We supply plant to highway, railway and waterway contractors who maintain verges and embankments. They want a radio-controlled tracked tool carrier, delivered with an angle sweeper, so that nobody has to ride or stand on the bank.

1. Volume is 150 machines a year. Works cost, with sweeper, should not exceed €35,000.
2. Power is a 30 kW diesel. Electrics are 12 V, like the rest of our customers' fleets.
3. It must work up, down and along banks of 50 degrees, and travel at 6 km/h on the level.
4. With the brush straight it must sweep at least 1.3 m. It must angle the brush at least 25 degrees to either side from the transmitter, and follow ground that leans 10 degrees to either side of the carrier.
5. The front mount must also carry other tools of up to 450 kg (4,400 N), with their centre of mass 330 mm ahead of the mounting face.
6. Ready for transport with its sweeper, it must fit a trailer space 3.3 m long, 1.9 m wide and 1.4 m high, and weigh no more than 1,600 kg with fluids.
7. A crane must be able to recover the complete machine, 14,300 N, from one point on top.
8. Stones and stumps 150 mm high must pass under the belly.
9. It works in rain, mud, dust and chaff, up to 40 °C. Nobody should have to climb a bank to clear its cooling air inlet.
10. Loss of radio, or a stop button on the machine, must stop it. One failed part in the electrical stop circuit must neither prevent the stop nor allow a restart.
11. One person must be able to replace the engine's routine wearing parts without lifting gear.

The maker should be an established builder of agricultural or municipal plant, with fabrication, machining, finishing and assembly in house, and regular suppliers of castings, forgings, mouldings, pressings, hydraulics, engines and electronics.

# The design

**What the bank asks**

1. I design for 1,450 kg complete. On 50 degrees the pull along the slope is 1,450 × 9.81 × sin 50° = 10.9 kN. Across the slope, the centre of mass must stay below half the track width divided by tan 50°.

2. The tracks slide out. Closed, their outer edges are 695 mm from the middle, which allows a centre of mass 583 mm high. With the crankshaft alone at 540 mm, that is too little margin for a machine that bounces. With 250 mm of travel a side the limit becomes 945 / 1.19 = 793 mm. Tracks fixed at the wide setting would run up to 273 mm outside the swept strip and nearly fill the trailer.

**Getting wide without a wide body**

3. Two 80 × 80 × 6 mm S355 beams a side slide in sleeves through the tub. Left and right beams lie side by side, so each can use the tub's full width. Fully out, 400 mm stays in the sleeve. Beams in line would meet in the middle when closed and keep only 150 mm, raising the pair of forces on the sleeve about 2.7 times.

4. With the whole weight on one extended track and shared equally, each beam sees 14.2 kN × 420 mm / 2 = 3.0 kN m. At 37 cm³ that is 80 MPa; one beam taking it all would see about 160, under half the yield. With the heaviest tool and the winch, 18.4 kN, it would see 209, and the tool's overhang loads the front beam further; that case has to be worked out. Acetal strips with selected shims take up the tolerance of the tube, so the sleeves' inner walls need no milling to size. A welded collar stiffens each mouth.

5. A 32 mm ram a side gives 14.5 kN out and 8.8 kN in at 180 bar. Half the machine's weight is 7.1 kN. With the heaviest tool and the winch it is 9.2, more than the ram pulls, so that tool must be set down first. If sideways resistance equals the 7.1 kN, 1.7 kN is left for friction in the sleeves, so drawing a track in on sticky ground is to be tested.

**Drive and running gear**

6. Climbing takes 10.9 / 2 × 0.149 m = 0.81 kN m at each sprocket. A 470 cm³ radial piston motor is rated at 1.4 kN m, 2.1 at peak, and has its own bearings and spring brake. With the tracks in, only 207 mm lies between its mounting face and the tub. It takes 165. A fast motor with a reducer usually needs more length, and adds a gearbox to seal.

7. The sprocket moves the track 13 × 72 = 936 mm a turn, so 125 rpm gives 7.0 km/h. That uses 59 L/min of the pump's 66.

8. In reverse the idler takes twice the belt's peak pull, 2 × 14.1 = 28.2 kN. The 63 mm tensioner yields at 100 bar, or 31 kN. The idler's two bearings are good for 38 kN static. The tensioner draws back 40 mm to fit the track.

9. The two middle lower rollers share a bogie that rocks 5 degrees each way. The inner frame plate is 20 mm thick because motor and beams hang on it. The outer is 8 mm.

**Keeping the heavy things low**

10. Engine and pumps stand lengthwise, 1.07 m in all, in a tub 500 mm wide inside. Set across, they would have to stand above the tracks and raise the centre of mass. The oil tank forms the nose and the cooler closes the tail.

11. The engine is ordered for continuous work at 55 degrees. The fuel feed pipe slants to the middle of the tank floor, which stays covered longest on a slope. The fuel drain plug sits inside the belly, above a bevelled skid with sunk screws.

12. The fan reverses its pitch to blow chaff off the screens. A plenum 50 mm deep spreads air over the core. The belt guard is in three parts, and the upper two slide out sideways with fan and cooler in place.

**Lifting, sweeping and being knocked**

13. Two 50/30 mm rams above the arms pull the lift frame up with 22.6 kN each. Their lever is 158 mm at both ends of travel, giving 7.1 kN m. A 450 kg tool asks 4,400 N × 1.005 m = 4.4 kN m, which leaves 2.7 for the frame. Each pivot has two 25 × 25 mm bushes, loaded to about 11 MPa by that tool.

14. The sweeper rolls 14 degrees each way on a 50 mm pin, and the lift can float. A rigid mount would lift one end of the brush on a camber. A ram slews it 30 degrees each way, to welded stops. Its valves yield at 60 bar, so a knock turns the sweeper before it loads the ram further.

15. Twenty-nine bought 50 mm rings make a 1,450 mm brush. As bristles wear, screw jacks raise the castors by up to 80 mm. Measured from the lift pivot, that lowers the brush by 80 × 1,265 / 915 = 111 mm.

16. The crane lifts by the hoop, a 70 × 70 × 5 mm tube. Taken as simply supported, its top sees 14,300 × 780 / 4 = 2.8 kN m, about 115 MPa in S235. A gusseted box under each leg leads the load into the tub.

**A stop that survives a welded contact**

17. Two loops each run through the receiver and both stop buttons. Each holds two force-guided relays, one in the travel supply and one in the work supply. Either loop alone centres the pumps, applies the brakes and cuts fuel. The start pulse passes through the break contacts of all four relays, so a welded one bars restart. One relay per supply would be cheaper and would fail this need. Two three-way valves in series feed the brakes, and either one drains them. With a single valve, a stuck spool would leave the brakes waiting for the stopping engine to lose charge pressure, a delay that can't stay on a bank. The second costs one more coil and controller output.

**Making 150 a year within the price**

- The cost aim rules out pressed covers. If one die cost €60,000, it would add €400 to each machine in the first year. The hood is therefore flat facets, folded and rolled from 2 mm S235 and welded.
- Tub, frames, arms and sweeper are laser-cut and folded plate, with plasma for the thickest plates. Bends keep the brake's radii, 10 mm inside for 6 mm plate.
- Beams, sleeves and cross member are sawn hollow section. The hoop is bent over a mandrel.
- Rollers are turned from thick C45 tube. Sprockets are cut from 450 HB wear plate. Seals run on hardened, ground stainless collars.
- The lift pivots are reamed or bored in line after welding, because welding moves them.
- Vent screens are punched, coated separately and bonded in.
- Engine, pumps, motors, cylinders, tracks, brush rings, castors, receiver and controller are bought. The hand-held transmitter is ordered with the receiver as one paired set, with a stop button, a stick for each track, proportional control of lift and slew, and switches for the rest.

**Hoses and wiring**

- Each track's hoses have slack for 250 mm of slide.
- Tool hoses run in one spiral wrap, tied at an eye on the canopy. I estimate 1,210 mm of free length against 1,140 needed at full slew, roll and drop; this is still to be tested.
- The fan lead runs behind a stay, clear of the blades.

**Assembly and service**

1. Weld, bore and coat the structures. Fit the sleeve liners.
2. Fit the widening rams and slide in the track units. Lay on the tracks with the idlers back.
3. Fit the fuel tank, power pack, guards and cooler, then the oil tank.
4. Add the shelf, valves and electrics. Check the relay type before closing its box, because an ordinary relay with the same pins would fit.
5. Pin on the lift frame. Hang the covers and couple the sweeper.
6. Fill, bleed and test.

For service the hood tilts 70 degrees, and the side doors and rear guard open 90. A valve shuts off the oil tank before a suction hose comes off.

**Check against the brief**

1. Cost: not costed; parts, labour and winch have to be priced before release. Folded covers, sawn sections and bought units serve it.
2. 30 kW and 12 V: met.
3. Speed: met, 7.0 km/h. Slope of 50 degrees: missed on the tracks alone, which would need a grip of tan 50° = 1.19 where handbooks give tracks about 0.9 on firm earth. A winch on the carrier, roped to an anchor above the bank and able to hold the full pull, (1,280 + 450 + 150) × 9.81 × sin 50° = 14.1 kN for carrier, heaviest tool and winch, must make up the rest, at some cost in weight and price. Torque is sufficient, but grip, centre of mass and fluid pickup need proof. Facing up or down, the tracks bear over 541 + 480 = 1,021 mm, so even midway the centre of mass must lie below 510 / 1.19 = 429 mm; its place has yet to be calculated.
4. Sweep: met, 1,450 mm straight. Angle: met for range, 30 degrees each way; control from the transmitter is to be tested. Camber: met, 14 degrees each way.
5. 450 kg tool: to be tested. Ram torque is sufficient; the structure and forward stability need a proof load. Nose down on 50 degrees the carrier would tip: if its own centre of mass is under the hoop, the joint one lies 541 - 450 × 1,285 / 1,730 = 207 mm behind the front contact, and would have to be below 207 / 1.19 = 174 mm. The winch's rope must be led high enough to prevent that.
6. Transport: met for size before the winch is added, at 2.95 m long, 1.69 m wide over the sweeper and 1.25 m high. Weight: to be checked with the winch on, for which the planned 1,450 kg leaves 150 kg.
7. Crane lift: to be tested for strength and hanging attitude, with the winch's weight on top of the 14,300 N.
8. Belly clearance: met on firm ground, 180 mm under the webs of the lift's cheeks, but not shown with the 28 mm lugs sunk in, where 180 - 28 = 152 mm leaves only 2 mm for welding tolerance. Slide beams, sleeves and tub floor set 10 mm lower would leave 142 mm there. How far the tracks sink beyond their lugs is still to be measured, and has to come out of the same 2 mm, so webs, sleeve collars, drain cover and the lower edges of the tub's sides, at 184 mm, must go higher.
9. Weather, cooling at 40 °C and self-clearing: to be tested.
10. Stop and restart: to be tested with each part of the circuit failed in turn.
11. Service by one person: to be tested. A new fan belt is worked over the blades.

I accept the first of these trade-offs; the other two stay open:

- The brush motor leaves 23 mm of the closed right track's path unswept. With the tracks fully out, that grows to 273 mm on the right, and 167 mm is unswept on the left. At full angle the strip narrows to 1,256 mm.
- A raised sweeper can lean onto its roll stop and lose clearance. It needs a roll lock, which the model lacks.
- The fuel tank holds about 20 L. On the steepest banks I estimate the last 7.3 L may not reach the pipe. A low-fuel warning has to be added.

The model that follows doesn't have the winch yet, and that holds up its release. Its place on the carrier, its drive and brake, the rope's lead and the anchor above the bank have to be worked out.

design.py (build123d, millimetres) builds the pieces and their assembly, and ends with product, the parts list, where each made piece names the folder of its shop programs. Part 1 of 6:

FILE: design.py
"""Radio-controlled tracked tool carrier, 30 kW, with its angle sweeper. x runs to the rear, y to the machine's right; x = 0 is the middle of the hoop."""

import functools
import math
import random
from collections import namedtuple
from contextlib import contextmanager

from build123d import *


LEFT, RIGHT = -1, 1
SIDES = {"left": LEFT, "right": RIGHT}
BEND_R = {2: 2.5, 3: 3.5, 4: 5, 5: 6, 6: 10, 8: 12}  # inside radius on the brake, by thickness
CLEAR = {3: 3.4, 5: 5.5, 6: 6.6, 8: 9, 10: 11, 12: 13.5, 14: 15.5, 16: 17.5}  # clearance holes
PITCH = {3: 0.5, 4: 0.7, 5: 0.8, 6: 1, 8: 1.25, 10: 1.5, 12: 1.75, 14: 2, 16: 2, 18: 1.5, 20: 2.5, 22: 1.5, 24: 1.5, 30: 3.5, 36: 2, 48: 2}
LOCK_NUT = {6: (10, 5.2, 7), 8: (13, 6.8, 9.2), 10: (16, 8.4, 11.4), 12: (18, 10.8, 14.4), 14: (21, 12.8, 17), 16: (24, 14.8, 19.6), 20: (30, 18, 24)}  # across flats, hexagon, height
SUNK_HEAD = {8: (17.92, 4.96)}
HEX_HEAD = {5: (8, 3.5), 6: (10, 4), 8: (13, 5.3), 10: (16, 6.4), 12: (18, 7.5), 14: (21, 8.8), 16: (24, 10)}

# Tub
TUB_T, TUB_IN, DECK_Z = 6, 250, 570
TUB_OUT, DECK_TOP = TUB_IN + TUB_T, DECK_Z + TUB_T
FLOOR_Z, NOSE_Z, TAIL_Z = 190, 398, 520
FLOOR_PATH = [(-646, NOSE_Z - 4.5), (-420, FLOOR_Z), (597, FLOOR_Z), (730, 332), (730, 445)]
SHROUD_X, TAIL_X, TAIL_TOP = 820, 940, 605  # the sides run on to the cooler frame and are welded to it
TUB_OUTLINE = [(-656, NOSE_Z), (-422, FLOOR_Z - 6, 20), (600, FLOOR_Z - 6, 20), (736, 330, 20), (736, 420, 30), (TAIL_X, 490, 10), (TAIL_X, TAIL_Z), (SHROUD_X, TAIL_Z), (SHROUD_X, TAIL_TOP), (590, TAIL_TOP, 6), (590, DECK_Z),
               (-365, DECK_Z, 20), (-365, 420, 20), (-615, 420, 15), (-628, NOSE_Z)]
NOSE_TONGUES = (-150, 0, 150)
BODY_HALF, REAR_X, WING_OUT = 425, 590, 380
GUSSET_X, HOOP_GUSSET, HOOP_BRACE = 390, (165, 130), (156, 118)  # out from the tub and down from the deck
MOTOR_HOSE_HOLE, RAM_HOSE_HOLE, HOSE_SLOT = (115, 465), (-270, 485), (120, 64)
BAR_HOLE, DRAIN_HOLE, DRAIN_COVER_HALF, DRAIN_COVER_T, DRAIN_COVER_PCD = 32, 44, 55, 8, 76
DRAIN_COVER_EDGE, DRAIN_COVER_BEVEL = 2, 30  # what the bevel leaves of the edge, and its angle

# Widening: box beams in lined sleeves, left and right side by side
BEAM, BEAM_WALL, BEAM_Z, BEAM_TAIL = 80, 6, 247, 250
SLEEVE, SLEEVE_WALL, SLEEVE_MOUTH, SLEEVE_ROOM = 100, 5, 400, 1
LINER_L, LINER_W, LINER_T, LINER_BAR, LINER_LEAD, LINER_SHIM_T = 400, 50, 3.5, 10, 60, 1.2
LINER_PEGS, PEG_HOLE, PEG_PRESS = (62, 112), 25, 0.08
SLEEVE_COLLAR, SLEEVE_COLLAR_T, SLEEVE_COLLAR_AT = 16, 12, 20  # how far it stands out from the sleeve, its thickness, and how far it lies behind the mouth
BEAM_X = {LEFT: (-100, 288), RIGHT: (2, 390)}
WIDEN_X, WIDEN_TRAVEL, SPINE_T = 145, 250, 20
LUG_T, LUG_REACH, LUG_GAP = 6, 32, 21

# Hoop
HOOP, HOOP_WALL, HOOP_CORNER, HOOP_BEND, HEIGHT = 70, 5, 10, 150, 1250
HOOP_Y = BODY_HALF - HOOP / 2
HOOP_BOSS_Z, HOOP_BOSS_D, HOOP_BOSS_T = (705, 955), 42, 10
DOUBLER_W, DOUBLER_ARC, DOUBLER_HOLES = 48, (-5, 92), (10, 47, 84)  # degrees round the hoop's bend
BEACON_AT, BEACON_Z, BEACON_PCD = (150, -345), 1150, 122

# Track unit, in side view
TRACK_Y, TRACK_W, BELT_T, TREAD_H, CORD = 570, 250, 24, 28, 8
TEETH, WHEEL_R, TOOTH_H, WHEEL_T = 13, 141, 14, 20
ROLLER_D, ROLLER_L, ROLLER_WAIST, WAIST_L = 120, 150, 64, 76
BELT_Z = BELT_T + TREAD_H
SPROCKET, IDLER, TOP_ROLLER = (631, 285), (-541, BELT_Z + WHEEL_R), (190, 368)
ROLLERS = [(x, BELT_Z + ROLLER_D / 2) for x in (-255, 10, 275, 480)]
FRAME_T, FRAME_GAP = 8, 174
INNER_T = 20  # the inner plate carries motor and beams
FRAME_IN = TRACK_Y - FRAME_GAP / 2 - INNER_T
FRAME_FRONT = [(385, 78, 12), (545, 78, 20), (545, 135, 20)]
FRAME_TOP = [(265, 362, 10), (225, 400, 25), (158, 400, 25), (130, 346, 10), (-512, 302, 80), (-590, 288, 60), (-628, 243, 50), (-628, 143, 50), (-570, 96, 50)]
OUTER_PLATE = [(-76, 84, 10), (-47, 165, 12), (112, 165, 12), (133, 88, 8), (176, 88, 8), (180, 162, 12), (340, 162, 12), *FRAME_FRONT, (436, 186, 15), (428, 372, 8), *FRAME_TOP]
INNER_PLATE = [*OUTER_PLATE[:7], *FRAME_FRONT[:2], (560, 115, 30), (745, 225, 90), (745, 340, 70), (680, 405, 70), (560, 405, 70), (428, 372, 40), *FRAME_TOP]
BOGIE, BOGIE_RANGE, BOGIE_HALF, BOGIE_KEEPER = ((ROLLERS[1][0] + ROLLERS[2][0]) / 2, 186), 5, FRAME_GAP / 2 - 1.5, (150, 121)
BOGIE_BOSS, BOGIE_NECK, BOGIE_STOP_X, BOGIE_STOP_Z, FLAG_T = 50, 42, 150, 172, 6
CARRIER = [(-42, 78, 20), (100, 78, 20), (122, 128, 10), (186, 128, 10), (196, 78, 20), (330, 78, 20)]  # its lower edge
FRAME_DECK = [(-370, 300), (112, 333)]
DECK_HORN = (170, 45, 12)  # beside the idler: length, and width at its root and its tip
HATCH, HATCH_SCREWS = (270, 422, 200, 360), [(287, 290), (403, 290)]
TENSION_COVER, TENSION_WINDOW = (-135, 22, 172, 310), (-105, -10, 268, 298)
NOSE_SLOTS, NOSE_SLOT, NOSE_SLOT_LEAN, NOSE_HOLES = [(-539, 153), (-494, 187)], (60, 22), -35, [(-588, 131), (-493, 129)]
LASHING = [(-368, 238), (232, 230)]
AXLE_D, AXLE_THREAD, AXLE_HEAD, STUD_L, WASHER_T = 25, 20, 46, 34, 3
SPANNER_HOLE, SPANNER_HOLES = 6, [(-17.5, 0), (17.5, 0)]  # a pin spanner holds the axle against its nut
Hub = namedtuple("Hub", "axle seat wide ring collar seal length")  # its bearing's bore, outside, width and inner ring; what the seal runs on, and the seal's width
ROLLER_HUB, IDLER_HUB = Hub(AXLE_D, 52, 15, 33.6, 32, 7, ROLLER_L), Hub(35, 80, 21, 49.5, 45, 8, 144)  # 6205 and 6307
SEAL_GAP, SPACER_WALL, IDLER_SPACER_WALL, IDLER_HUB_D = 1, 3, 4.5, 100
SEAL_SINK, DIRT_GAP, COLLAR_ROOT = 4, 0.5, 0.8  # the seal lies this deep in the wheel, behind a flange that runs in the bore; the radius at that flange's root
FORK_H, FORK_BACK, FORK_T, FORK_HEAD_T, FORK_PLAY, RAIL, RAIL_X = 80, -330, 12, 25, 0.5, 12, (-610, -312)
IDLER_HEAD, IDLER_THREAD, IDLER_DRAW, IDLER_FLOAT = 50, 24, 4, 0.25  # head and nut of the axle; its shoulder stops short of the nut; side play in the fork
TENSION_RANGE, TENSION_SCREWS, TENSION_STOP_T = (-40, 40), [(-116, 241), (3, 241)], 20  # back to lay the track on; out to take up 78 of its length, 2.4 %
TENSION_BARREL, TENSION_GLAND, TENSION_PISTON = (-280, -100), 40, 30
MOTOR_PILOT, MOTOR_PCD, HUB_PCD, COVER_PCD, HUB_SPIGOT = 170, 200, 125, 150, 90
COVER_D, COVER_WALL, COVER_L, COVER_T, COVER_SPIGOT = 203, 5, 90, 8, 5

# Lift
PIVOT, RAM_BASE, RAM_EYE, LIFT_RANGE = (-280, 228), (-280, 392), (-865, 365), (-14, 18)
ARM_Y, ARM_T, ARM_GAP, ARM_BOSS = 320, 8, 32, 54
CHEEK_T, CHEEK_GAP, CHEEK_BACK, CHEEK_TUBE_Z, PIVOT_SHIM_T = 10, 60, -205, 316, 2.5
PIN_D, PIN_PLAY, PIN_HEAD, PIN_HEAD_T, KEEPER_R = 25, 0.04, 60, 8, 21
PIVOT_PIN_L, RAM_PIN_L = CHEEK_GAP + 2 * CHEEK_T + 3, ARM_GAP + 2 * ARM_T + 3
BUSH_D, BUSH_L, BUSH_SEAT = 28, 25, 27.98  # wrapped bush 25 x 28 x 25
TOOL_X, TOOL_T, TOOL_Z, CROSS_BEAM, CROSS_BEAM_WALL = -955, 12, (190, 330), 60, 5
ARM_OUTLINE = [(TOOL_X + TOOL_T, TOOL_Z[0]), (PIVOT[0] + 42, 186, 40), (PIVOT[0] + 42, 270, 40), (-800, 284, 30), (-832, 398, 32), (-895, 398, 28), (-912, 338, 20), (TOOL_X + TOOL_T, TOOL_Z[1] - 4)]
ARM_WINDOW = [(-876, 226, 8), (-780, 226, 12), (-780, 248, 12), (-876, 296, 8)]
TOOL_HOLES = [(y, z) for y in (-190, -90, 90, 190) for z in (212, 310)]
CORNER_BOLTS = [(y, TOOL_HOLES[1][1]) for y in (-266, 266)]

# Sweeper
HEAD_T, HEAD_HALF, HEAD_TOP, HEAD_FLANGE, ROLL_PAD_T = 8, 290, 358, 55, 20
ROLL_HEAD, ROLL_HEAD_T, WELD_ROOM, HOOK_Y, HOOK_T = 70, 18, 10, 235, 12
ROLL_Z, ROLL_RANGE, ROLL_T, ROLL_PIN, ROLL_BOSS_D, ROLL_BOSS_L, ROLL_STOP_R = 275, 14, 12, 50, 72, 100, 115
PAD_X = TOOL_X - HEAD_T - ROLL_PAD_T
ROLL_X = PAD_X - 0.5
BIG_BUSH_D, BIG_BUSH_L, BIG_BUSH_SEAT = 55, 50, 54.98  # wrapped bush 50 x 55 x 50
SLEW_X, SLEW_RANGE, NECK_GAP, NECK_T, KNUCKLE_Z = -1377, 30, 84, 8, (481, 531)
NECK_OUTLINE = [(ROLL_X - ROLL_T, 205), (ROLL_X - ROLL_T, 345), (-1050, 345, 80), (-1205, 428, 80), (-1275, KNUCKLE_Z[1], 40), (SLEW_X, KNUCKLE_Z[1]), (SLEW_X, KNUCKLE_Z[0]), (-1300, KNUCKLE_Z[0], 12), (-1235, 380, 40), (-1225, 280, 40), (-1100, 205, 80)]
TYPE_PLATE, TYPE_PLATE_T, TYPE_SCREWS = (-1064, -1015, 300, 340), 1.5, [(-1056, 320), (-1023, 320)]
SLEW_RAM_Z, SLEW_EYE_X, SLEW_BASE_Y = 320, -1197, 510
BRUSH, BRUSH_D, CORE_D, CORE_WALL, RING_L, RINGS, BRUSH_START = (-1545, 240), 480, 127, 4, 50, 29, -778
BRUSH_END = BRUSH_START + RINGS * RING_L
DRIVE_BAR, DISC_D, DISC_T, DISC_PCD, STUB_D, DRIVE_SHAFT = (12, 6), 170, 6, 84, 25, 32
DRIVE_DISC_T, PLUG_T, PLUG_PROUD, BEARING_WASHER_T = 10, 10, 5, 2.5
CANOPY_T, END_T, SWEEPER_HALF, MOTOR_PLATE_T = 4, 6, 832, 12
CANOPY_HALF, MOTOR_PLATE_Y = SWEEPER_HALF - END_T, BRUSH_END + 16
CANOPY = [(-1625, 475), (-1490, 500), (-1388, 455), (-1290, 357), (-1290, 200)]
CANOPY_BACK, CANOPY_LIP = CANOPY[-1][0] + CANOPY_T, (26, 10)  # the fold that stiffens its front edge: width and angle
END_OUTLINE = [(-1638, 222, 5), (CANOPY_BACK + 2, 196, 5), (CANOPY_BACK + 2, 360, 12), (-1385, 460, 12), (-1489, 506, 12), (-1627, 481, 5)]
UCFL_BOLTS, SAE_A_BOLTS, SAE_A_PILOT = 99, 106.4, 82.55
TOWER_Y, TOWER_T, CAP_D, CAP_H, CAP_PCD, CAP_CROWN = 175, 6, 210, 24, 188, (156, 4)
SLEW_WASHER_T, TOWER_FLOOR_T, TOWER_FLOOR_Z = 2, 8, KNUCKLE_Z[0] - 0.5
SLEW_STOP, SLEW_STOP_T = (88, 124), 12  # its face, along the neck from the king pin
TOWER_Z = KNUCKLE_Z[1] + SLEW_WASHER_T + 0.2
KING_PIN_L, CAP_RECESS = TOWER_Z + TOWER_T - KNUCKLE_Z[0] + 12, (80, PIN_HEAD_T + 0.3)
TOWER_PATH = [(-1552, 492.6), (-1488, TOWER_Z), (-1270, TOWER_Z)]
CASTOR_AT, CASTOR_D, CASTOR_H, CASTOR_TRAIL = (-1230, 620), 160, 200, 35
JACK, SPINDLE_L, JACK_TRAVEL, JACK_NUT, JACK_LOCK_T, JACK_TOP = 30, 155, 80, (46, 45), 15, (19, 16)  # the castors' spindles: thread, length, travel, welded nut, lock nut, hexagon
RIB_T, RIB_Z, RIB_HALF, CASTOR_NOTCH = 8, 230, 505, (100, 50, 252)  # the notch: half its width below and above, and its top
BRACKET_Z, GUSSET_APART = CASTOR_H + JACK_TRAVEL, JACK_NUT[0] + END_T
JACK_LOCK_Z = BRACKET_Z + RIB_T + JACK_NUT[1]
HITCH_X, HITCH_Z, HITCH_SPARE_Z, HITCH_TUBE = -1616, (340, 396), 450, (24, 4, 54)  # pins for the collector

# Covers: the sizes are those of the inside of the sheet
SKIN, MESH_T, MESH_LAP = 2, 1.5, 10
SLOT, INLET_SLOT, SLOT_PITCH = (28, 2), (28, 3.5), (33, 10)  # the vents' fine mesh as rows of slots
CORE_SLOT, CORE_PITCH, CORE_SCREENS = (30, 10), (33, 13), ("Guard back screen", "Guard chin screen")  # behind the cooler, 70 % open
SKIN_Y, SHOULDER_Z, ROOF_Z = BODY_HALF - SKIN, 970, 1138
HOOD_BACK, HOOD_BROW, HOOD_WAIST, HOOD_CREASE = -46, -85, -380, -555
HOOD_LIP, HOOD_LIP_Y, HOOD_HEEL, HOOD_SILL, HOOD_CORNER = (-692, 660), 298, 480, 545, 90
CREASE_Z = SHOULDER_Z - (HOOD_WAIST - HOOD_CREASE) * (ROOF_Z - SHOULDER_Z) / (HOOD_BROW - HOOD_WAIST)
HOOD_AXIS, HOOD_OPEN, HOOD_HINGE_Y, HOOD_HINGE_W, HOOD_HINGE_T, HOOD_SCREW_UP = (-648, 648), 70, 148, 92, 5, 60
STRUT_L, STRUT_STROKE, STRUT_Y, STRUT_TOP, STRUT_FOOT_X = 385, 150, 259, (145, 32), -378  # the top pin: up the face and into the hood
LAMP_AT, HANDLE_AT, HANDLE_L = (-66, 210), -205, 140
BUFFER_AT, BUFFER_H = (-72, 398), 10
TRIM_H, TRIM_WALL, TRIM_L = 11, 2, {"Door trim": 530, "Side trim": 325, "Cheek trim": 300}
NOSE_PATH = [(-655, 492), (-655, 578), (-676, 648)]
NOSE_EDGE = [(-TUB_IN, 518), (-215, 512, 15), (-135, 532, 10), (-85, 494, 10), (85, 494, 10), (135, 532, 10), (215, 512, 15), (TUB_IN, 518)]
DOOR_X, DOOR_SILL, DOOR_KNEE, DOOR_TOP, DOOR_OPEN = 43, 580, 810, 1118, 90
ROOF_T, ROOF_X, ROOF_TAB_Z = 3, (-33, 450), 985
POST_X, POST_W, POST_BOLT_Z, POST_SCREW_Y = 425, 30, (528, 553), 212
HINGE_L, HINGE_LEAF, HINGE_T, HINGE_OFF, HINGE_HOLE = 60, 30, 4, 6, (21, 18)
DOOR_HINGE_X, DOOR_HINGE_Z, GUARD_HINGE_X, GUARD_HINGE_Z = 39, (645, 890), 915, (572, 1103)
LATCH_L, LATCH_HOLE, LATCH_PIN_Z, LATCH_OPEN, STRAP_HALF_W = 90, 16, 12, 90, 5.8
HOOD_LATCH, DOOR_LATCH, GUARD_LATCH = (-12, 638), (306, 745), (862, 760)
HOOD_LATCH_RISE = 10  # toward the keeper, so that the strap pulls on a line 100 above the hinge

# Cooler and rear guard
COOLER_X, COOLER_HALF, COOLER_Z, COOLER_T = (SHROUD_X, 912), 290, (TAIL_Z + 6, 1150), 5
COOLER_BOLTS, SCREEN_BOLTS = [(890, z) for z in (630, 840, 1045)], [(838, z) for z in (560, 662, 1010)]
LEDGE_BOLTS, COOLER_SLOT = [(607, z) for z in (595, 780)], 13
GRILLE_SLOT, GRILLE_PITCH, GRILLE_TOP = (34, 6), (42, 13), 1062
CORE_X, CORE_HALF, HEADER_Z, STAY_X, STAY_W, STAY_HOLES = (875, 945), 262, (1088, 1146), 838, 30, (0, -250)  # behind the shroud
BAY_HALF, BAY_Z, BAY_LIP, BAY_SCREWS, BAY_PIPE_HOLE = 286, 1052, 26, (-200, 200), ((724, -112), 52)
PANEL_AT, PANEL_BUSH = (690, 940), 22
SIDE_STOP, REAR_STOP_Z, STOP_WIRE, AERIAL_AT = (0, BODY_HALF, 1030), 1175, (-276, 26), (400, -75)  # the wire's hole: across and up the guard's brow
GUARD_Y = COOLER_HALF - SKIN
GUARD_PATH = [(919, 1158), (985, 1233), (1108, 1233), (1128, 1213), (1128, 925), (950, 537)]

# Windows: corners with their radii, seen along z, y or x
CROWN_UPPER = [(-142, 40), (-140, 205), (-226, 278), (-303, 210), (-303, 40)]
CROWN_LOWER = [(-465, 35), (-395, 35), (-388, 105), (-362, 135), (-362, 300), (-395, 322), (-497, 245), (-497, 135), (-470, 105)]
FACE_WINDOW = [(-212, 748), (-105, 760), (-55, 712), (55, 712), (105, 760), (212, 748), (222, 822), (115, 842), (-115, 842), (-222, 822)]
CHEEK_WINDOW = [(-424, 560, 24), (-424, 905, 14), (-600, 655, 20)]
SIDE_WINDOW = [(-338, 542, 28), (-162, 572, 24), (-162, 730), (-98, 785), (-98, 922, 28), (-338, 922, 28)]
SHOULDER_WINDOW = [(-238, 1003, 12), (-92, 1003, 12), (-92, 1088, 12)]
DOOR_WINDOW = [(160, 632, 24), (538, 632, 24), (538, 800), (398, 915), (92, 915, 24), (92, 808), (160, 760)]
DOOR_TOP_WINDOW = [(88, 1008), (335, 1008), (335, 1092), (88, 1092)]
GUARD_WINDOW = [(968, 905), (1092, 905), (1100, 950), (1100, 1190), (1000, 1190), (1000, 1100), (968, 1065)]
BROW_WINDOW = [(-255, 1170), (255, 1170), (255, 1221), (-255, 1221)]
BACK_WINDOW = [(-264, 945), (264, 945), (264, 1141), (-264, 1141)]
CHIN_WINDOW = [(-264, 553), (264, 553), (264, 908), (-264, 908)]
WINDOW_R = 14

# Tanks, power pack and electrics
TANK_T, TANK_END_T, NECK_D, STUB_WALL, STUB_L = 3, 8, 50, 2, 34
PACKER_T = 3  # tanks, shelf and cooler go in with this much room at each side, and are packed at their bolts
TANK_OUT = TUB_IN - PACKER_T
OIL_DRAIN, FUEL_DRAIN, DRAIN_THREAD, DRAIN_L, BAFFLE_TOP = (-460, -60), (-270, 0), 18, 12, 770
FILLER_THREAD, FILLER_BORE, FILLER_FOOT, FILLER_L, FLOAT_CAGE = 48, 42, 14, 30, (24, 26)
OIL_FRONT = [(-655, 406), (-655, 580), (-525, 825), (-366, 825)]  # 50 litres
OIL_BOLTS, OIL_FILLER, OIL_FILTER, SUCTION_AT = [(-590, 392), (-410, 392)], (-455, -120), (-455, 110), (-140, 440)
FUEL_X, FUEL_Z, FUEL_BOLT, FUEL_NECK, NECK_TOP = (-385, -158), (206, 400), (-174, 422), (-195, -190), 686
FUEL_PIPES, FUEL_PIPE, FUEL_PIPE_Z = [(-190, -22), (-190, 22)], (10, 1.5), (FUEL_Z[0] + 15, FUEL_Z[1] + 6)  # feed and return
FUEL_PIPE_BEND, FUEL_PIPE_REACH = (30, 30), (sum(FUEL_X) / 2 - FUEL_PIPES[0][0], -FUEL_PIPES[0][1])  # radius and angle; from the feed's outlet to the middle of the floor
UNION, UNION_Z, UNION_L, UNION_THREAD = (20, 26), 16, 34, 16  # the elbows on them: across and high; their outlets
SUCTION_BORE, SUCTION_THREAD, SUCTION_THREAD_L, SHUT_OFF_L, SHUT_OFF_BALL, SHUT_OFF_NECK = 24, 36, 14, 86, 38, 34
COUPLER_X, COUPLER_TAIL, COUPLER_BUSH, COUPLER_NUT_T, COUPLERS = -480, 38, 22, 8, [(y, z) for y in (285, 335) for z in (530, 578)]
CRANK_Z, FAN_Z, FAN_D, ENGINE_X, PULLEY_X, PULLEYS = 540, 830, 400, 170, 717, (130, 110)
FAN_X, FAN_SWIVEL, FAN_GUARD_D, FAN_GUARD_DEEP, FAN_GUARD_WIRE, FAN_GUARD_PITCH, FAN_GUARD_PCD = 770, 52, 428, 64, 3, 11, 468
BELT_GUARD, BELT_GUARD_X, BELT_GUARD_SCREWS = (-96, 203, 460, 910), 735, [(-80, 476), (186, 476), (186, 592)]
BELT_SPLIT, BELT_CORNER, BELT_HUB_HOLE, BELT_NICK = 610, (70, 795), 86, 10  # the guard parts above the tub's sides; its corner over the alternator is cut off
BELT_SLOT, BELT_SLOT_PITCH, BELT_RIM_SLOT, BELT_RIM_X, BELT_RIM_SCREWS = (32, 6), (35, 9), 18, 714, {LEFT: (642, 876), RIGHT: (642, 759)}
SAE5_D, SAE5_PCD, SAE5_PILOT, SAE_B_BOLTS, SAE_B_PILOT = 356, 333.4, 314.32, 146, 101.6
PUMP_PLATE_T, PUMP_SPIGOT, PUMP_SPIGOT_L, PUMP_SEAT = 11, SAE5_PILOT - 0.07, 4, SAE_B_PILOT + 0.05
THROTTLE_AT, PICKUP_X, PICKUP_THREAD, THERMOSTAT = (610, -175, 740), 235, 18, (712, BAY_PIPE_HOLE[0][1], 965)
MOUNTS, MOUNT_Z, MOUNT_H = [(x, y) for x in (215, 620) for y in (-195, 195)], 400, 40
SHELF_X, SHELF_Z, SHELF_T, SHELF_BOLTS = (-360, -50), 690, 6, [(-335, 545), (-120, 545)]
VALVE_AT, BOX_AT, CONTROLLER_AT, RECEIVER_AT = (-302, 0), (-145, -100), (-145, 30), (-145, 170)
VALVE_BLOCK, VALVE_SEAT, COILS, COIL_PITCH, COIL_STAGGER, PORT_PITCH = (100, 396, 100), 34, 12, 32.5, 7, 32
VALVE_FEET, UNIT_FEET, BOX_FEET = [(x, y) for x in (-36, 36) for y in (-5 * COIL_PITCH, 5 * COIL_PITCH)], [(-80, 0), (80, 0)], [(0, -62), (0, 62)]
BOX, BOARD, BOARD_CORNER, BOARD_Z, BOARD_T = (140, 104, 50), (116, 80), 3, 10, 1.6
BOARD_HOLES, LID_HOLES = [(x, y) for x in (-52, 52) for y in (-34, 34)], [(x, y) for x in (-64, 64) for y in (-46, 46)]
BATTERY, BATTERY_AT, STRAP_FOOT, STRAP_T, STRAP_PAD_T = (207, 175, 190), (195, -328), 26, 3, 4  # case L1
DECK_UNITS, SMALL_FEET = {"Isolator": (390, -365), "Horn": (510, -365), "Inclinometer": (510, -290)}, [(-32, 0), (32, 0)]
SILENCER_AT, SILENCER_FEET, SILENCER_INLET, SILENCER_OUTLET = (300, 335), [(x, y) for x in (-215, 215) for y in (-32, 32)], (120, 254), (230, 60)  # the ports' ends: along and up
TAIL_D, TAIL_WALL, TAIL_START, TAIL_RUN, TAIL_BEND, TAIL_TIP, TAIL_FLANGE_T = 42, 1.5, 505, 200, (85, 50), 60, 4
TAIL_AT, TAIL_SPACER_L = (SILENCER_AT[1], DECK_TOP + SILENCER_OUTLET[1]), 6
TAIL_FLANGE_X = REAR_X + TAIL_SPACER_L
TAIL_SCREWS, SHIELD_HALF, SHIELD_L = [(TAIL_AT[0] + y, TAIL_AT[1] - 42) for y in (-30, 30)], 34, 130
CLEANER_AT, CLEANER_Z = (140, 85), 1020
CLEANER_BOLTS = [(CLEANER_AT[0], y) for y in (-40, -130)]

S235, S355, DC01, C45, HARDOX, SS420 = "mild steel S235", "structural steel S355", "steel DC01", "steel C45", "wear steel 450 HB", "stainless steel 420"
BLUE, YELLOW, BLACK, GREY, ZINC = "#0d4f9e paint", "#f7a600 paint", "black paint", "dark grey paint", "zinc steel"
X, Y, Z = Vector(1, 0, 0), Vector(0, 1, 0), Vector(0, 0, 1)
ADD, CUT = Mode.ADD, Mode.SUBTRACT


# ---------------------------------------------------------------- the list of pieces, and features that many share

PIECES, SHAPES = {}, {}


def listed(name, entry):
    def enter(function):
        PIECES[name], SHAPES[name] = entry, functools.cache(function)
        return SHAPES[name]
    return enter


def made(name, material, finish, threads=()):
    return listed(name, {"folder": name.lower().replace(" ", "_"), "material": material, "finish": finish, **({"threads": list(threads)} if threads else {})})


def bought(name, sold_as, material, finish, grams, threads=()):
    return listed(name, {"bought": sold_as, "material": material, "finish": finish, "grams": grams, **({"threads": list(threads)} if threads else {})})


def mid(thickness):
    """The sketch plane of a plate that lies evenly about z = 0."""
    return Plane.XY.offset(-thickness / 2)


def ring(pcd, count, start=0, centre=(0, 0)):
    return [(centre[0] + pcd / 2 * math.cos(a), centre[1] + pcd / 2 * math.sin(a)) for a in (math.radians(start + 360 * k / count) for k in range(count))]


def rounded(points, radius=0):
    """A face through corners (x, y) or (x, y, radius)."""
    corners, arcs = [Vector(*p[:2]) for p in points], []
    for k, here in enumerate(corners):
        r = points[k][2] if len(points[k]) > 2 else radius
        back, on = (corners[k - 1] - here).normalized(), (corners[(k + 1) % len(corners)] - here).normalized()
        half = math.radians(back.get_angle(on)) / 2
        run = r / math.tan(half)
        arcs.append((here + back * run, here + (back + on).normalized() * (r / math.sin(half) - r), here + on * run) if run > 0.01 else (here,))
    edges = []
    for before, arc in zip([arcs[-1], *arcs], arcs):
        if (arc[0] - before[-1]).length > 1e-6:
            edges.append(Edge.make_line(before[-1], arc[0]))
        if len(arc) == 3:
            edges.append(Edge.make_three_point_arc(*arc))
    face = Face(Wire(edges))
    return face if face.normal_at().Z > 0 else -face


def outline(points, radius=0, mode=ADD):
    add(rounded(points, radius), mode=mode)


def rectangle(x0, x1, y0, y1, radius=0, mode=ADD):
    outline([(x0, y0), (x1, y0), (x1, y1), (x0, y1)], radius, mode)


def holes(diameter, points):
    with Locations(*[tuple(p) for p in points]):
        Circle(diameter / 2, mode=CUT)


def shifted(path, by):
    """The open path moved to its left."""
    points = [Vector(*p[:2]) for p in path]
    lefts = [Z.cross(b - a).normalized() for a, b in zip(points, points[1:])]
    pairs = zip([lefts[0], *lefts], [*lefts, lefts[-1]])
    return [tuple(p + (a + b) * (by / (1 + a.dot(b))))[:2] for p, (a, b) in zip(points, pairs)]


def folded(path, thickness):
    """The section of a folded sheet: the metal lies to the left of the path."""
    r, other = BEND_R[thickness], shifted(path, thickness)
    lefts = [(b[0] - a[0]) * (c[1] - b[1]) > (b[1] - a[1]) * (c[0] - b[0]) for a, b, c in zip(path, path[1:], path[2:])]
    near = [(*p, r + thickness * left) for p, left in zip(path[1:], lefts)]
    far = [(*p, r + thickness * (not left)) for p, left in zip(other[1:], lefts)]
    outline([path[0], *near, path[-1], other[-1], *far[::-1], other[0]])


def facets(polygons, thickness, radius, within):
    """A sheet folded outward round flat facets: each shares an edge with one before it."""
    polygons = [[Vector(p) for p in polygon] for polygon in polygons]
    flats = [Face(Wire.make_polygon(p)) for p in polygons]
    normals = [f.normal_at() * math.copysign(1, f.normal_at().dot(f.center() - Vector(within))) for f in flats]
    trimmed, bends = [list(p) for p in polygons], []
    for j in range(1, len(polygons)):
        i, ends = next((i, both) for i in range(j) if len(both := [p for p in polygons[j] if p in polygons[i]]) == 2)
        along = (ends[1] - ends[0]).normalized()
        run = radius * math.tan(math.radians(normals[i].get_angle(normals[j])) / 2)
        cuts = []
        for end in ends:
            ways = []
            for k in (i, j):
                n = polygons[k].index(end)
                way = next(p for p in (polygons[k][n - 1], polygons[k][(n + 1) % len(polygons[k])]) if p not in ends) - end
                ways.append(way * (run / way.cross(along).length))
                trimmed[k][n] = end + ways[-1]
            cuts.append(Plane(end, z_dir=ways[0].cross(ways[1]) * math.copysign(1, ways[0].cross(ways[1]).dot(ends[0] + ends[1] - end * 2))))
        centre = ends[0] - along * 500 - (normals[i] + normals[j]) * (radius / (1 + normals[i].dot(normals[j])))
        arc = Edge.make_three_point_arc(*(centre + n.normalized() * radius for n in (normals[i], normals[i] + normals[j], normals[j])))
        bend = Face.extrude(arc, along * ((ends[1] - ends[0]).length + 1000))
        bends.append((bend.split(cuts[0]).split(cuts[1]), normals[i] + normals[j]))
    for face, out in [*((Face(Wire.make_polygon(p)), n) for p, n in zip(trimmed, normals)), *bends]:
        add(Solid.thicken(face, math.copysign(thickness, face.normal_at().dot(out))))


def block(x0, x1, y0, y1, z0, z1, radius=0, mode=ADD):
    """A block, its upright edges rounded."""
    add(Solid.extrude(rounded([(x0, y0), (x1, y0), (x1, y1), (x0, y1)], radius).moved(Pos(0, 0, z0)), (0, 0, z1 - z0)), mode=mode)


def barrel(diameter, start, end, mode=ADD):
    way = Vector(end) - Vector(start)
    add(Solid.make_cylinder(diameter / 2, way.length, Plane(start, z_dir=way)), mode=mode)


def turned(profile):
    """A body of revolution about z from its half section (radius, z)."""
    add(Solid.revolve(Plane.XZ * rounded(profile), 360, Axis.Z))


def bush_profile(outside, bore, length, edge=0.5):
    o, i = outside / 2, bore / 2
    return [(i + edge, 0), (o - edge, 0), (o, edge), (o, length - edge), (o - edge, length), (i + edge, length), (i, length - edge), (i, edge)]


def threads(size, points, way, depth, male=False, pitch=None):
    return [{"male": male, "d": size, "pitch": pitch or PITCH[size], "from": list(p), "to": list(Vector(p) + way * depth)} for p in points]


def tap(listed_threads):
    """Tapped holes and studs of a bought unit."""
    for t in listed_threads:
        barrel(t["d"], t["from"], t["to"], ADD if t["male"] else CUT)


def flat_plate(points, thickness, bores=(), radius=0):
    """A laser-cut plate about z = 0; bores: (diameter, centres)."""
    with BuildPart() as plate:
        with BuildSketch(mid(thickness)):
            outline(points, radius)
            for diameter, centres in bores:
                holes(diameter, centres)
        extrude(amount=thickness)
    return plate.part


def box(x0, x1, y0, y1):
    return [(x0, y0), (x1, y0), (x1, y1), (x0, y1)]


def disc(diameter, thickness, bores):
    with BuildPart() as plate:
        with BuildSketch(mid(thickness)):
            Circle(diameter / 2)
            for size, centres in bores:
                holes(size, centres)
        extrude(amount=thickness)
    return plate.part


def hollow_section(size, wall, length, corner):
    with BuildPart() as tube:
        with BuildSketch():
            RectangleRounded(size, size, corner)
            RectangleRounded(size - 2 * wall, size - 2 * wall, corner - wall, mode=CUT)
        extrude(amount=length)
    return tube.part


def round_tube(diameter, wall, length):
    with BuildPart() as tube:
        with BuildSketch():
            Circle(diameter / 2)
            Circle(diameter / 2 - wall, mode=CUT)
        extrude(amount=length)
    return tube.part


def latch_holes(x, z):
    return [(x, z + dz) for dz in (-LATCH_HOLE, LATCH_HOLE)]


HOOD_LATCH_WAY = (-X).rotate(Axis.Y, HOOD_LATCH_RISE)


def hood_latch_holes(along):
    middle, across = Vector(HOOD_LATCH[0], 0, HOOD_LATCH[1]) + HOOD_LATCH_WAY * along, Y.cross(HOOD_LATCH_WAY) * LATCH_HOLE
    return [(p.X, p.Z) for p in (middle - across, middle + across)]


def hinge_holes(x, heights):
    return [(x, z + dz) for z in heights for dz in (-HINGE_HOLE[1], HINGE_HOLE[1])]


TURNED = {}  # half sections of the lathe's pieces


def turned_piece(name, profile, bores=()):
    """A turned piece, with holes (diameter, centres) drilled through it along z."""
    TURNED[name] = [point[:2] for point in profile]
    with BuildPart() as piece:
        with BuildSketch(Plane.XZ):
            outline(profile)
        revolve(axis=Axis.Z)
        for diameter, centres in bores:
            with Locations(*centres):
                Cylinder(diameter / 2, 1000, mode=CUT)
    return piece.part


# ---------------------------------------------------------------- standard parts


def make_screw(standard, size, length):
    with BuildPart() as screw:
        turned([(0, 0), (0, -length), (size * 0.4, -length), (size / 2, size * 0.1 - length), (size / 2, 0)])
        if standard == "ISO4017":
            with BuildSketch():
                RegularPolygon(HEX_HEAD[size][0] / 2, 6, major_radius=False)
            extrude(amount=HEX_HEAD[size][1])
        elif standard == "ISO10642":
            head, high = SUNK_HEAD[size]
            turned([(0, 0), (head / 2, 0), (size / 2, -high), (0, -high)])
            with BuildSketch():
                RegularPolygon(size * 5 / 16, 6, major_radius=False)
            extrude(amount=-high * 0.6, mode=CUT)
        else:
            head, high = {"ISO4762": (1.5 * size + (size < 12), size), "ISO7380": ({5: 9.5}.get(size, 1.75 * size), 0.55 * size), "ISO7045": (1.87 * size, 0.8 * size)}[standard]
            top = 0.45 if standard == "ISO4762" else 0.3
            turned([(0, 0), (head / 2, 0), (head / 2, high * (0.9 if standard == "ISO4762" else 0.3)), (head * top, high), (0, high)])
            with BuildSketch(Plane.XY.offset(high)):
                RegularPolygon(size * (0.4 if standard == "ISO4762" else 0.25), 6, major_radius=False)
            extrude(amount=-high * 0.55, mode=CUT)
    return screw.part


def make_lock_nut(size):
    flats, hexagon, high = LOCK_NUT[size]
    with BuildPart() as nut:
        with BuildSketch():
            RegularPolygon(flats / 2, 6, major_radius=False)
        extrude(amount=hexagon)
        turned([(0, hexagon), (flats * 0.47, hexagon), (flats * 0.4, high), (0, high)])
        barrel(size, (0, 0, 0), (0, 0, high), CUT)
    return nut.part


def make_rivet(size, grip):
    with BuildPart() as rivet:
        head, high = size * 0.875, size * 0.6
        turned([(0, high), (head * 0.6, high * 0.75), (head, 0), (size / 2, 0), (size / 2, -grip), (head, -grip), (head * 0.6, -grip - high * 0.75), (0, -grip - high)])
    return rivet.part


@listed("Washer M16", {"bought": "ISO7089 M16"})
def make_pin_washer():
    return round_tube(30, 6.5, WASHER_T)


CLEVIS_D, CLEVIS_L, CLEVIS_HOLE_Z = 16, 45, -39


@bought("Clevis pin", "clevis pin ISO2341 B 16 x 45, 4 mm cross hole, zinc-plated", "free-cutting steel", ZINC, 87)
def make_clevis_pin():
    r = CLEVIS_D / 2
    with BuildPart() as pin:
        turned([(0, -CLEVIS_L), (r - 1.2, -CLEVIS_L), (r, 3 - CLEVIS_L), (r, 0), (12.5, 0), (12.5, 2.9), (10.9, 4.5), (0, 4.5)])
        barrel(4, (0, -r, CLEVIS_HOLE_Z), (0, r, CLEVIS_HOLE_Z), CUT)
    return pin.part


SPLIT_PIN_D = 3.6  # diameter over both legs
SPLIT_PIN_L = 25  # length from the eye's foot to the end of the short leg
SPLIT_PIN_C = 7.1  # width of the eye
SPLIT_PIN_B = 8  # height of the eye
SPLIT_PIN_A = 4  # the long leg beyond the short one


@bought("Split pin", "split pin ISO1234 4 x 25, zinc-plated steel", "mild steel", ZINC, 2.924)
def make_split_pin_pin():
    gap = 0.01 * SPLIT_PIN_D  # half the play between the legs
    r = (SPLIT_PIN_C - SPLIT_PIN_D) / 2 + gap  # inside of the eye
    h = SPLIT_PIN_B - SPLIT_PIN_C / 2  # its centre
    r_foot = (h * h + gap * gap - r * r) / (2 * (r - gap))
    x, z = (r_foot + gap) * r / (r_foot + r), r_foot * h / (r_foot + r)
    with BuildPart() as pin:
        for side, length in ((1, SPLIT_PIN_L + SPLIT_PIN_A), (-1, SPLIT_PIN_L)):
            with BuildSketch() as section:  # half-round wire, the flat inside
                Circle(SPLIT_PIN_D / 2)
                with Locations((side * (gap - SPLIT_PIN_D), 0)):
                    Rectangle(2 * SPLIT_PIN_D, 2 * SPLIT_PIN_D, mode=Mode.SUBTRACT)
            extrude(amount=-length)
        with BuildLine(Plane.XZ):
            foot = TangentArc((-gap, 0), (-x, z), tangent=(0, 1))
            eye = TangentArc((-x, z), (x, z), tangent=foot % 1)
            TangentArc((x, z), (gap, 0), tangent=eye % 1)
        sweep(section.sketch)
    return pin.part


@bought("Shoulder screw", "shoulder screw 8 x 12, M6, ISO 7379, 12.9", "alloy steel 12.9", "blackened steel", 11.9, threads(6, [(0, 0, -2.6)], -Z, 8.4, male=True))
def make_shoulder_screw():
    with BuildPart() as screw:
        turned([(0, -11), (3, -11), (3, -2.6), (2.3, -2.6), (2.3, 0), (3.99, 0), (3.99, 12), (6.5, 12), (6.5, 17.5), (0, 17.5)])
        with BuildSketch(Plane.XY.offset(17.5)):
            RegularPolygon(2, 6, major_radius=False)
        extrude(amount=-3.3, mode=CUT)
    return screw.part


@bought("Weld nut", "hexagon weld nut DIN 929 M8", "steel", BLACK, 6, threads(8, [(0, 0, 0)], Z, 6.5))
def make_weld_nut():
    with BuildPart() as nut:
        with BuildSketch():
            RegularPolygon(7, 6, major_radius=False)
            Circle(4, mode=CUT)
        extrude(amount=6.5)
    return nut.part


def rubber_edge(sold_as, grams):
    return {"bought": sold_as, "material": "rubber", "finish": "black rubber", "grams": grams, "flexible": True}


def push_in_grommet(hole, panel, bore, barb):
    """The panel's outer face is z = 0; the barb snaps in behind the panel."""
    groove, flange, inside = hole / 2, hole / 2 + 2, bore / 2
    with BuildPart() as rubber:
        turned([(inside, 2, 0.4), (flange, 2, 0.8), (flange, 0, 0.8), (groove, 0), (groove, -panel), (groove + barb, -panel), (groove - 0.5, -panel - 3), (inside, -panel - 3, 0.4)])
    return rubber.part


@listed("Lamp grommet", rubber_edge("push-in rubber cable bush for a 12 mm hole in a 2 mm wall, bore 8", 1))
def make_lamp_grommet():
    return push_in_grommet(GROMMET_HOLE, SKIN, 8, 0.6)


@listed("Hoop grommet", rubber_edge("push-in rubber cable bush for a 14 mm hole in a 5 mm wall, bore 10", 1.5))
def make_hoop_grommet():
    return push_in_grommet(HOOP_WIRE_D, HOOP_WALL, 10, 0.7)


@listed("Canopy grommet", rubber_edge("push-in rubber cable bush for a 70 mm hole in a 4 mm wall, bore 64", 8))
def make_canopy_grommet():
    return push_in_grommet(CANOPY_HOSE_D, CANOPY_T, 64, 2)


@listed("Slot trim", rubber_edge("rubber edge trim for 6 mm plate, 315 long", 12))
def make_slot_trim():
    long, wide = HOSE_SLOT
    with BuildPart() as trim:
        with BuildSketch(mid(TUB_T + 3)):
            SlotOverall(long + 10, wide + 10)
            SlotOverall(long - 3, wide - 3, mode=CUT)
        extrude(amount=TUB_T + 3)
        with BuildSketch(mid(TUB_T)):
            SlotOverall(long + 20, wide + 20)
            SlotOverall(long, wide, mode=CUT)
        extrude(amount=TUB_T, mode=CUT)
    return trim.part


@listed("Washer M20", {"bought": "ISO7089 M20"})
def make_washer():
    return round_tube(37, 8, WASHER_T)


@listed("Washer M14", {"bought": "ISO7089 M14"})
def make_bearing_washer():
    return round_tube(28, 6.5, BEARING_WASHER_T)


def make_set_screw(size, length):
    r, point = size / 2, 0.6
    with BuildPart() as screw:
        turned([(0, 0), (0, -length), (r - point, -length), (r, point - length), (r, 0)])
        with BuildSketch():
            RegularPolygon(r / 2, 6, major_radius=False)
        extrude(amount=-0.4 * length, mode=CUT)
    return screw.part


@bought("Pivot shim", "shim rings DIN 988 25 x 35, picked to suit, 2.5 in all as drawn", "spring steel", "bright steel", 9)
def make_pivot_shim():
    return round_tube(35, 4.9, PIVOT_SHIM_T)


WHEEL_BEARING = "sealed deep-groove ball bearing 6205-2RS, 25 x 52 x 15"
IDLER_BEARING = "sealed deep-groove ball bearing 6307-2RS, 35 x 80 x 21, 19 kN static"


def inner_ring(hub):
    return round_tube(hub.ring, (hub.ring - hub.axle) / 2, hub.wide)


def outer_ring(hub):
    with BuildPart() as outer:
        lip, race = hub.ring / 2 + 0.05, hub.seat / 2 - 4
        turned([(lip, 0.3), (race, 0.3), (race, 0), (hub.seat / 2, 0, 1), (hub.seat / 2, hub.wide, 1), (race, hub.wide), (race, hub.wide - 0.3), (lip, hub.wide - 0.3)])
    return outer.part


def shaft_seal(hub):
    """Its closed face and dust lip lie on z = 0, toward the mud; the room behind it is packed with grease."""
    r, rim, wide = hub.collar / 2, hub.seat / 2, hub.seal
    with BuildPart() as seal:
        turned([(r + 1.5, 0), (rim - 0.6, 0), (rim, 0.7), (rim, wide - 0.7), (rim - 0.6, wide), (rim - 2.5, wide), (rim - 2.5, 2), (r + 2.2, 2), (r + 2.6, wide - 0.5), (r + 1.5, wide - 0.5), (r, wide - 2), (r + 1.3, 2), (r, 0.7), (r, 0.3)])
    return seal.part


@bought("Bearing inner ring", WHEEL_BEARING, "bearing steel 100Cr6", "bright steel", 45)
def make_bearing_inner_ring():
    return inner_ring(ROLLER_HUB)


@bought("Bearing outer ring", WHEEL_BEARING, "bearing steel 100Cr6", "bright steel", 85)
def make_bearing_outer_ring():
    return outer_ring(ROLLER_HUB)


@bought("Idler inner ring", IDLER_BEARING, "bearing steel 100Cr6", "bright steel", 155)
def make_idler_inner_ring():
    return inner_ring(IDLER_HUB)


@bought("Idler outer ring", IDLER_BEARING, "bearing steel 100Cr6", "bright steel", 305)
def make_idler_outer_ring():
    return outer_ring(IDLER_HUB)


@bought("Roller seal", "rotary shaft seal 32 x 52 x 7, type AS, NBR", "rubber NBR", "black rubber", 17)
def make_roller_seal():
    return shaft_seal(ROLLER_HUB)


@bought("Idler seal", "rotary shaft seal 45 x 80 x 8, type AS, NBR", "rubber NBR", "black rubber", 50)
def make_idler_seal():
    return shaft_seal(IDLER_HUB)

@bought("Pivot bush", "wrapped composite bush 25 x 28 x 25", "steel, lined with bronze and PTFE", "bronze", 23)
def make_pivot_bush():
    return round_tube(BUSH_D, (BUSH_D - PIN_D) / 2 - 0.02, BUSH_L)


@bought("Slew washer", "bronze thrust washer 50.2 x 78 x 2, with grease pockets", "phosphor bronze", "bronze", 49)
def make_slew_washer():
    return round_tube(78, 13.9, SLEW_WASHER_T)


@bought("Large bush", "wrapped composite bush 50 x 55 x 50", "steel, lined with bronze and PTFE", "bronze", 158)
def make_large_bush():
    return round_tube(BIG_BUSH_D, (BIG_BUSH_D - ROLL_PIN) / 2 - 0.02, BIG_BUSH_L)


# ---------------------------------------------------------------- hydraulic cylinders: the base pin lies along y at the origin, the rod points to +x

SMALL_RAM = dict(bore=32, rod=20, tube=42, pin=16, eye=32, wide=20, neck=20, base=14, piston=26)
LARGE_RAM = dict(bore=50, rod=30, tube=60, pin=25, eye=50, wide=30, neck=42, base=22, piston=40)
WIDEN_CLOSED, LIFT_CLOSED, SLEW_CLOSED = FRAME_IN - 2 * LUG_REACH - SPINE_T / 2, 534, 342
LIFT_STROKE, SLEW_STROKE, LIFT_BARE = 92, 200, 109  # the lift's stroke ends its range, the slew's has 7 to spare at each stop; so much of the lift's rod never goes in
LIFT_PIPE_SEAT = 36


def ram_eye(x, way, pin, eye, wide, neck, **_):
    barrel(eye, (x, -wide / 2, 0), (x, wide / 2, 0))
    block(*sorted((x, x + way * (neck + 1))), -wide / 2, wide / 2, -eye * 0.3, eye * 0.3)
    barrel(pin + 0.2, (x, -wide, 0), (x, wide, 0), CUT)


def ram_ports(neck, base, tube, **_):
    """Both lie at the base; a pipe along the barrel leads one to the rod's side."""
    return [(neck + base + x, 0, tube / 2 + 10) for x in (4, 34)]


def lift_pipe_ends():
    return ram_ports(**LARGE_RAM)[1][0], LIFT_CLOSED - LIFT_BARE - LARGE_RAM["neck"] - 37


def banjo_threads(male):
    return threads(14, [(x, 0, -LIFT_PIPE_SEAT) for x in lift_pipe_ends()], Z, 9 if male else 10, male, pitch=1.5)


def ram_barrel(closed, stroke, size, pipe_side=-1):
    """pipe_side: where its pipe is welded on; 0 if that is a part of its own."""
    neck, front, pipe = size["neck"], closed - size["neck"] - 12, pipe_side * (size["tube"] / 2 + 3)
    gland = neck + size["base"] + size["piston"] + stroke
    with BuildPart() as tube:
        barrel(size["tube"], (neck, 0, 0), (front, 0, 0))
        chamfer(tube.edges().filter_by(GeomType.CIRCLE), 2)
        for x, _, z in ram_ports(**size):
            barrel(21, (x, 0, 0), (x, 0, z))
        if pipe_side:
            barrel(10, (x, 0, pipe), (front - 25, 0, pipe))
        else:
            for x in lift_pipe_ends():
                barrel(21, (x, 0, 0), (x, 0, -LIFT_PIPE_SEAT))
            tap(banjo_threads(male=False))
        barrel(size["bore"], (neck + size["base"], 0, 0), (gland, 0, 0), CUT)
        barrel(size["rod"] + 0.1, (gland, 0, 0), (front, 0, 0), CUT)
        ram_eye(0, 1, **size)
    return tube.part


def ram_rod(closed, size):
    tail = size["neck"] + size["base"]
    with BuildPart() as rod:
        barrel(size["bore"] - 0.1, (tail, 0, 0), (tail + size["piston"], 0, 0))
        barrel(size["rod"], (tail, 0, 0), (closed - size["neck"], 0, 0))
        ram_eye(closed, -1, **size)
    return rod.part


WIDEN_RAM = "double-acting hydraulic cylinder, bore 32, rod 20, stroke 250, eyes 16, 180 bar, ports and lock valve at the base"
LIFT_RAM = "double-acting hydraulic cylinder, bore 50, rod 30, stroke 92, eyes 25, 180 bar, stop tube, ports at the base"
SLEW_RAM = "double-acting hydraulic cylinder, bore 32, rod 20, stroke 200, eyes 16, 180 bar, ports at the base"


@bought("Widening barrel", WIDEN_RAM, "steel", BLUE, 2100)
def make_widening_barrel():
    return ram_barrel(WIDEN_CLOSED, WIDEN_TRAVEL, SMALL_RAM)


@bought("Widening rod", WIDEN_RAM, "steel, hard chromed", "chrome", 1100)
def make_widening_rod():
    return ram_rod(WIDEN_CLOSED, SMALL_RAM)


@bought("Lift barrel", LIFT_RAM, "steel", BLUE, 3800, banjo_threads(male=False))
def make_lift_barrel():
    return ram_barrel(LIFT_CLOSED - LIFT_BARE, LIFT_STROKE, LARGE_RAM, 0)


@bought("Lift pipe", LIFT_RAM, "steel", ZINC, 200, banjo_threads(male=True))
def make_lift_pipe():
    """With a banjo and its bolt at each end."""
    ends, z = lift_pipe_ends(), -LIFT_PIPE_SEAT
    with BuildPart() as pipe:
        barrel(10, *((x, 0, z - 8) for x in ends))
        for x in ends:
            barrel(20, (x, 0, z), (x, 0, z - 16))
            with BuildSketch(Plane((x, 0, z - 16))):
                RegularPolygon(9.5, 6, major_radius=False)
            extrude(amount=-7)
        tap(banjo_threads(male=True))
    return pipe.part


@bought("Lift rod", LIFT_RAM, "steel, hard chromed", "chrome", 2800)
def make_lift_rod():
    return ram_rod(LIFT_CLOSED, LARGE_RAM)


@bought("Slew barrel", SLEW_RAM, "steel", BLACK, 1800)
def make_slew_barrel():
    return ram_barrel(SLEW_CLOSED, SLEW_STROKE, SMALL_RAM, 1)


@bought("Slew rod", SLEW_RAM, "steel, hard chromed", "chrome", 950)
def make_slew_rod():
    return ram_rod(SLEW_CLOSED, SMALL_RAM)


@made("Ram lug", S355, BLUE)
def make_ram_lug():
    return flat_plate([(-LUG_REACH, -26), (19, -18, 17), (19, 18, 17), (-LUG_REACH, 26)], LUG_T, [(SMALL_RAM["pin"] + 0.3, [(0, 0)])])


@made("Canopy lug", S355, YELLOW)
def make_canopy_lug():
    return flat_plate([(-LUG_REACH, -18), (19, -18, 17), (19, 18, 17), (-LUG_REACH, 44)], LUG_T, [(SMALL_RAM["pin"] + 0.3, [(0, 0)])])


# ---------------------------------------------------------------- chassis


@made("Tub side", S355, BLUE)
def make_tub_side():
    with BuildPart() as plate:
        with BuildSketch(mid(TUB_T)):
            outline(TUB_OUTLINE)
            with Locations(*[((a + b) / 2, BEAM_Z + SLEEVE_ROOM / 2) for a, b in zip(*BEAM_X.values())]):  # the sleeves lie on the lower edge
                RectangleRounded(SLEEVE + BEAM_X[RIGHT][0] - BEAM_X[LEFT][0] + SLEEVE_ROOM, SLEEVE + SLEEVE_ROOM, 2 * SLEEVE_WALL, mode=CUT)
            holes(80, [(WIDEN_X, BEAM_Z)])
            holes(BAR_HOLE, [PIVOT, RAM_BASE])  # one piloted bar drills and reams all four lift cheeks through these
            with Locations(MOTOR_HOSE_HOLE, RAM_HOSE_HOLE):
                SlotOverall(*HOSE_SLOT, mode=CUT)
            holes(CLEAR[8], [*OIL_BOLTS, FUEL_BOLT])
            holes(CLEAR[6], [*SHELF_BOLTS, *((POST_X, z) for z in POST_BOLT_Z)])
        extrude(amount=TUB_T)
    return plate.part


DRAIN_SCREWS = ring(DRAIN_COVER_PCD, 4, 45)


@made("Tub floor", S235, BLUE)
def make_tub_floor():
    with BuildPart() as floor:
        with BuildSketch(Plane.XZ.offset(-TUB_IN)):
            folded(FLOOR_PATH, TUB_T)
        extrude(amount=2 * TUB_IN)
        with BuildSketch(Plane.XY.offset(FLOOR_Z)):
            with Locations((510, 0)):
                Circle(35)  # under the sump plug and the tanks' drain plugs
            with Locations(FUEL_DRAIN):
                Circle(DRAIN_HOLE / 2)
                with Locations(*DRAIN_SCREWS):
                    Circle(4)
        extrude(amount=TUB_T, mode=CUT)
        (x0, z0), (x1, z1), (x, y) = *FLOOR_PATH[:2], OIL_DRAIN
        slope, under = Vector(x1 - x0, 0, z1 - z0).normalized(), Vector(x, y, z0 + (z1 - z0) * (x - x0) / (x1 - x0))
        barrel(60, under, under + slope.cross(Y) * TUB_T, CUT)
    return floor.part


def drain_cover_blank():
    return flat_plate(box(*2 * (-DRAIN_COVER_HALF, DRAIN_COVER_HALF)), DRAIN_COVER_T)


@made("Drain cover", S355, BLUE)
def make_drain_cover():
    """A skid with sunk screws under the fuel tank's plug: stumps and stones ride over its bevels, and bear on the tub."""
    half, top, low = DRAIN_COVER_HALF, DRAIN_COVER_T / 2, DRAIN_COVER_EDGE - DRAIN_COVER_T / 2
    run = (top - low) / math.tan(math.radians(DRAIN_COVER_BEVEL))
    with BuildPart() as cover:
        add(drain_cover_blank())
        for plane in (Plane.XZ, Plane.YZ):
            with BuildSketch(plane):
                for s in SIDES.values():
                    outline([(s * half, low), (s * half, top), (s * (half - run), top)])
            extrude(amount=half, both=True, mode=CUT)
        with Locations(*[(x, y, top) for x, y in DRAIN_SCREWS]):
            CounterSinkHole(CLEAR[8] / 2, SUNK_HEAD[8][0] / 2, counter_sink_angle=90)
    return cover.part


@made("Nose lip", S355, BLUE)
def make_nose_lip():
    with BuildPart() as lip:
        with BuildSketch(mid(TUB_T)):
            rectangle(-668, -632, -TUB_OUT, TUB_OUT, 4)
            for y in NOSE_TONGUES:
                rectangle(-692, -660, y - 36, y + 36, 6)
        extrude(amount=TUB_T)
    return lip.part


def deck(side):
    with BuildPart() as plate:
        with BuildSketch(mid(TUB_T)):
            outline([(x, side * y) for x, y in [(-95, TUB_IN + 2), (REAR_X, TUB_IN + 2), (REAR_X, BODY_HALF), (-HOOP / 2, BODY_HALF), (-HOOP / 2, BODY_HALF - 10), (-95, BODY_HALF - 10)]])
            holes(6, [(BUFFER_AT[0], side * BUFFER_AT[1])])
            holes(14, [(0, side * HOOP_Y)])  # drains the hoop's leg
            if side == LEFT:
                holes(6, [(BATTERY_AT[0] + x, BATTERY_AT[1]) for x in STRAP_BOLTS])
                holes(6, [(cx + x, cy + y) for cx, cy in DECK_UNITS.values() for x, y in SMALL_FEET])
            else:
                holes(6, [(SILENCER_AT[0] + x, SILENCER_AT[1] + y) for x, y in SILENCER_FEET])
        extrude(amount=TUB_T)
    return plate.part


STRAP_BOLTS = [way * (BATTERY[0] / 2 + STRAP_FOOT - 8) for way in (-1, 1)]


@made("Left deck", S355, BLUE)
def make_left_deck():
    return deck(LEFT)


@made("Right deck", S355, BLUE)
def make_right_deck():
    return deck(RIGHT)


@made("Deck gusset", S355, BLUE)
def make_deck_gusset():
    return flat_plate([(0, 0), (0, -85), (15, -85), (150, -12), (150, 0)], TUB_T)


@made("Hoop gusset", S355, BLUE)
def make_hoop_gusset():
    """One lies under the front wall of a leg and one under its back wall; deck and brace close them to a box."""
    out, down = HOOP_GUSSET
    return flat_plate([(0, 0), (0, -down), (12, -down), (out, -20), (out, 0)], TUB_T)


HOOP_GUSSET_X = HOOP / 2 - TUB_T / 2


BRACE_BEVEL = TUB_T * HOOP_BRACE[1] / HOOP_BRACE[0]


def hoop_brace_blank():
    half = HOOP_GUSSET_X - TUB_T / 2
    with BuildPart() as plate:
        with BuildSketch(mid(TUB_T)):
            rectangle(-BRACE_BEVEL, math.hypot(*HOOP_BRACE), -half, half)
            rectangle(-12, 12, -7, 7, 4, CUT)
        extrude(amount=TUB_T)
    return plate.part


@made("Hoop brace", S355, BLUE)
def make_hoop_brace():
    """Its foot is bevelled to lie flat on the tub's side, and the notch there drains the leg."""
    with BuildPart() as plate:
        add(hoop_brace_blank())
        with BuildSketch(Plane.XZ):
            outline([(-BRACE_BEVEL, TUB_T / 2), (-BRACE_BEVEL, -TUB_T / 2), (0, -TUB_T / 2)])
        extrude(amount=HOOP, both=True, mode=CUT)
    return plate.part


@made("Door wing", S355, BLUE)
def make_door_wing():
    points = [(TUB_OUT, DECK_TOP), (WING_OUT, DECK_TOP), (WING_OUT, DOOR_KNEE - 5, 5), (TUB_OUT, DOOR_KNEE - 5, 20)]
    return flat_plate(points, TUB_T, [(5, latch_holes(*DOOR_LATCH))])


@made("Exhaust wing", S355, BLUE)
def make_exhaust_wing():
    """The right door wing, which the tailpipe passes."""
    with BuildPart() as wing:
        add(make_door_wing())
        for diameter, (y, z) in [(TAIL_D + 8, TAIL_AT), *((6, screw) for screw in TAIL_SCREWS)]:
            barrel(diameter, (y, z, -TUB_T), (y, z, TUB_T), CUT)
    return wing.part


@made("Grille ledge", S355, BLUE)
def make_grille_ledge():
    """It holds the grille's front edge."""
    back, top = REAR_X + 32, DOOR_KNEE - 10
    return flat_plate([(REAR_X, DECK_TOP), (back, DECK_TOP, 8), (back, top, 8), (REAR_X, top)], TUB_T, [(5, LEDGE_BOLTS)])
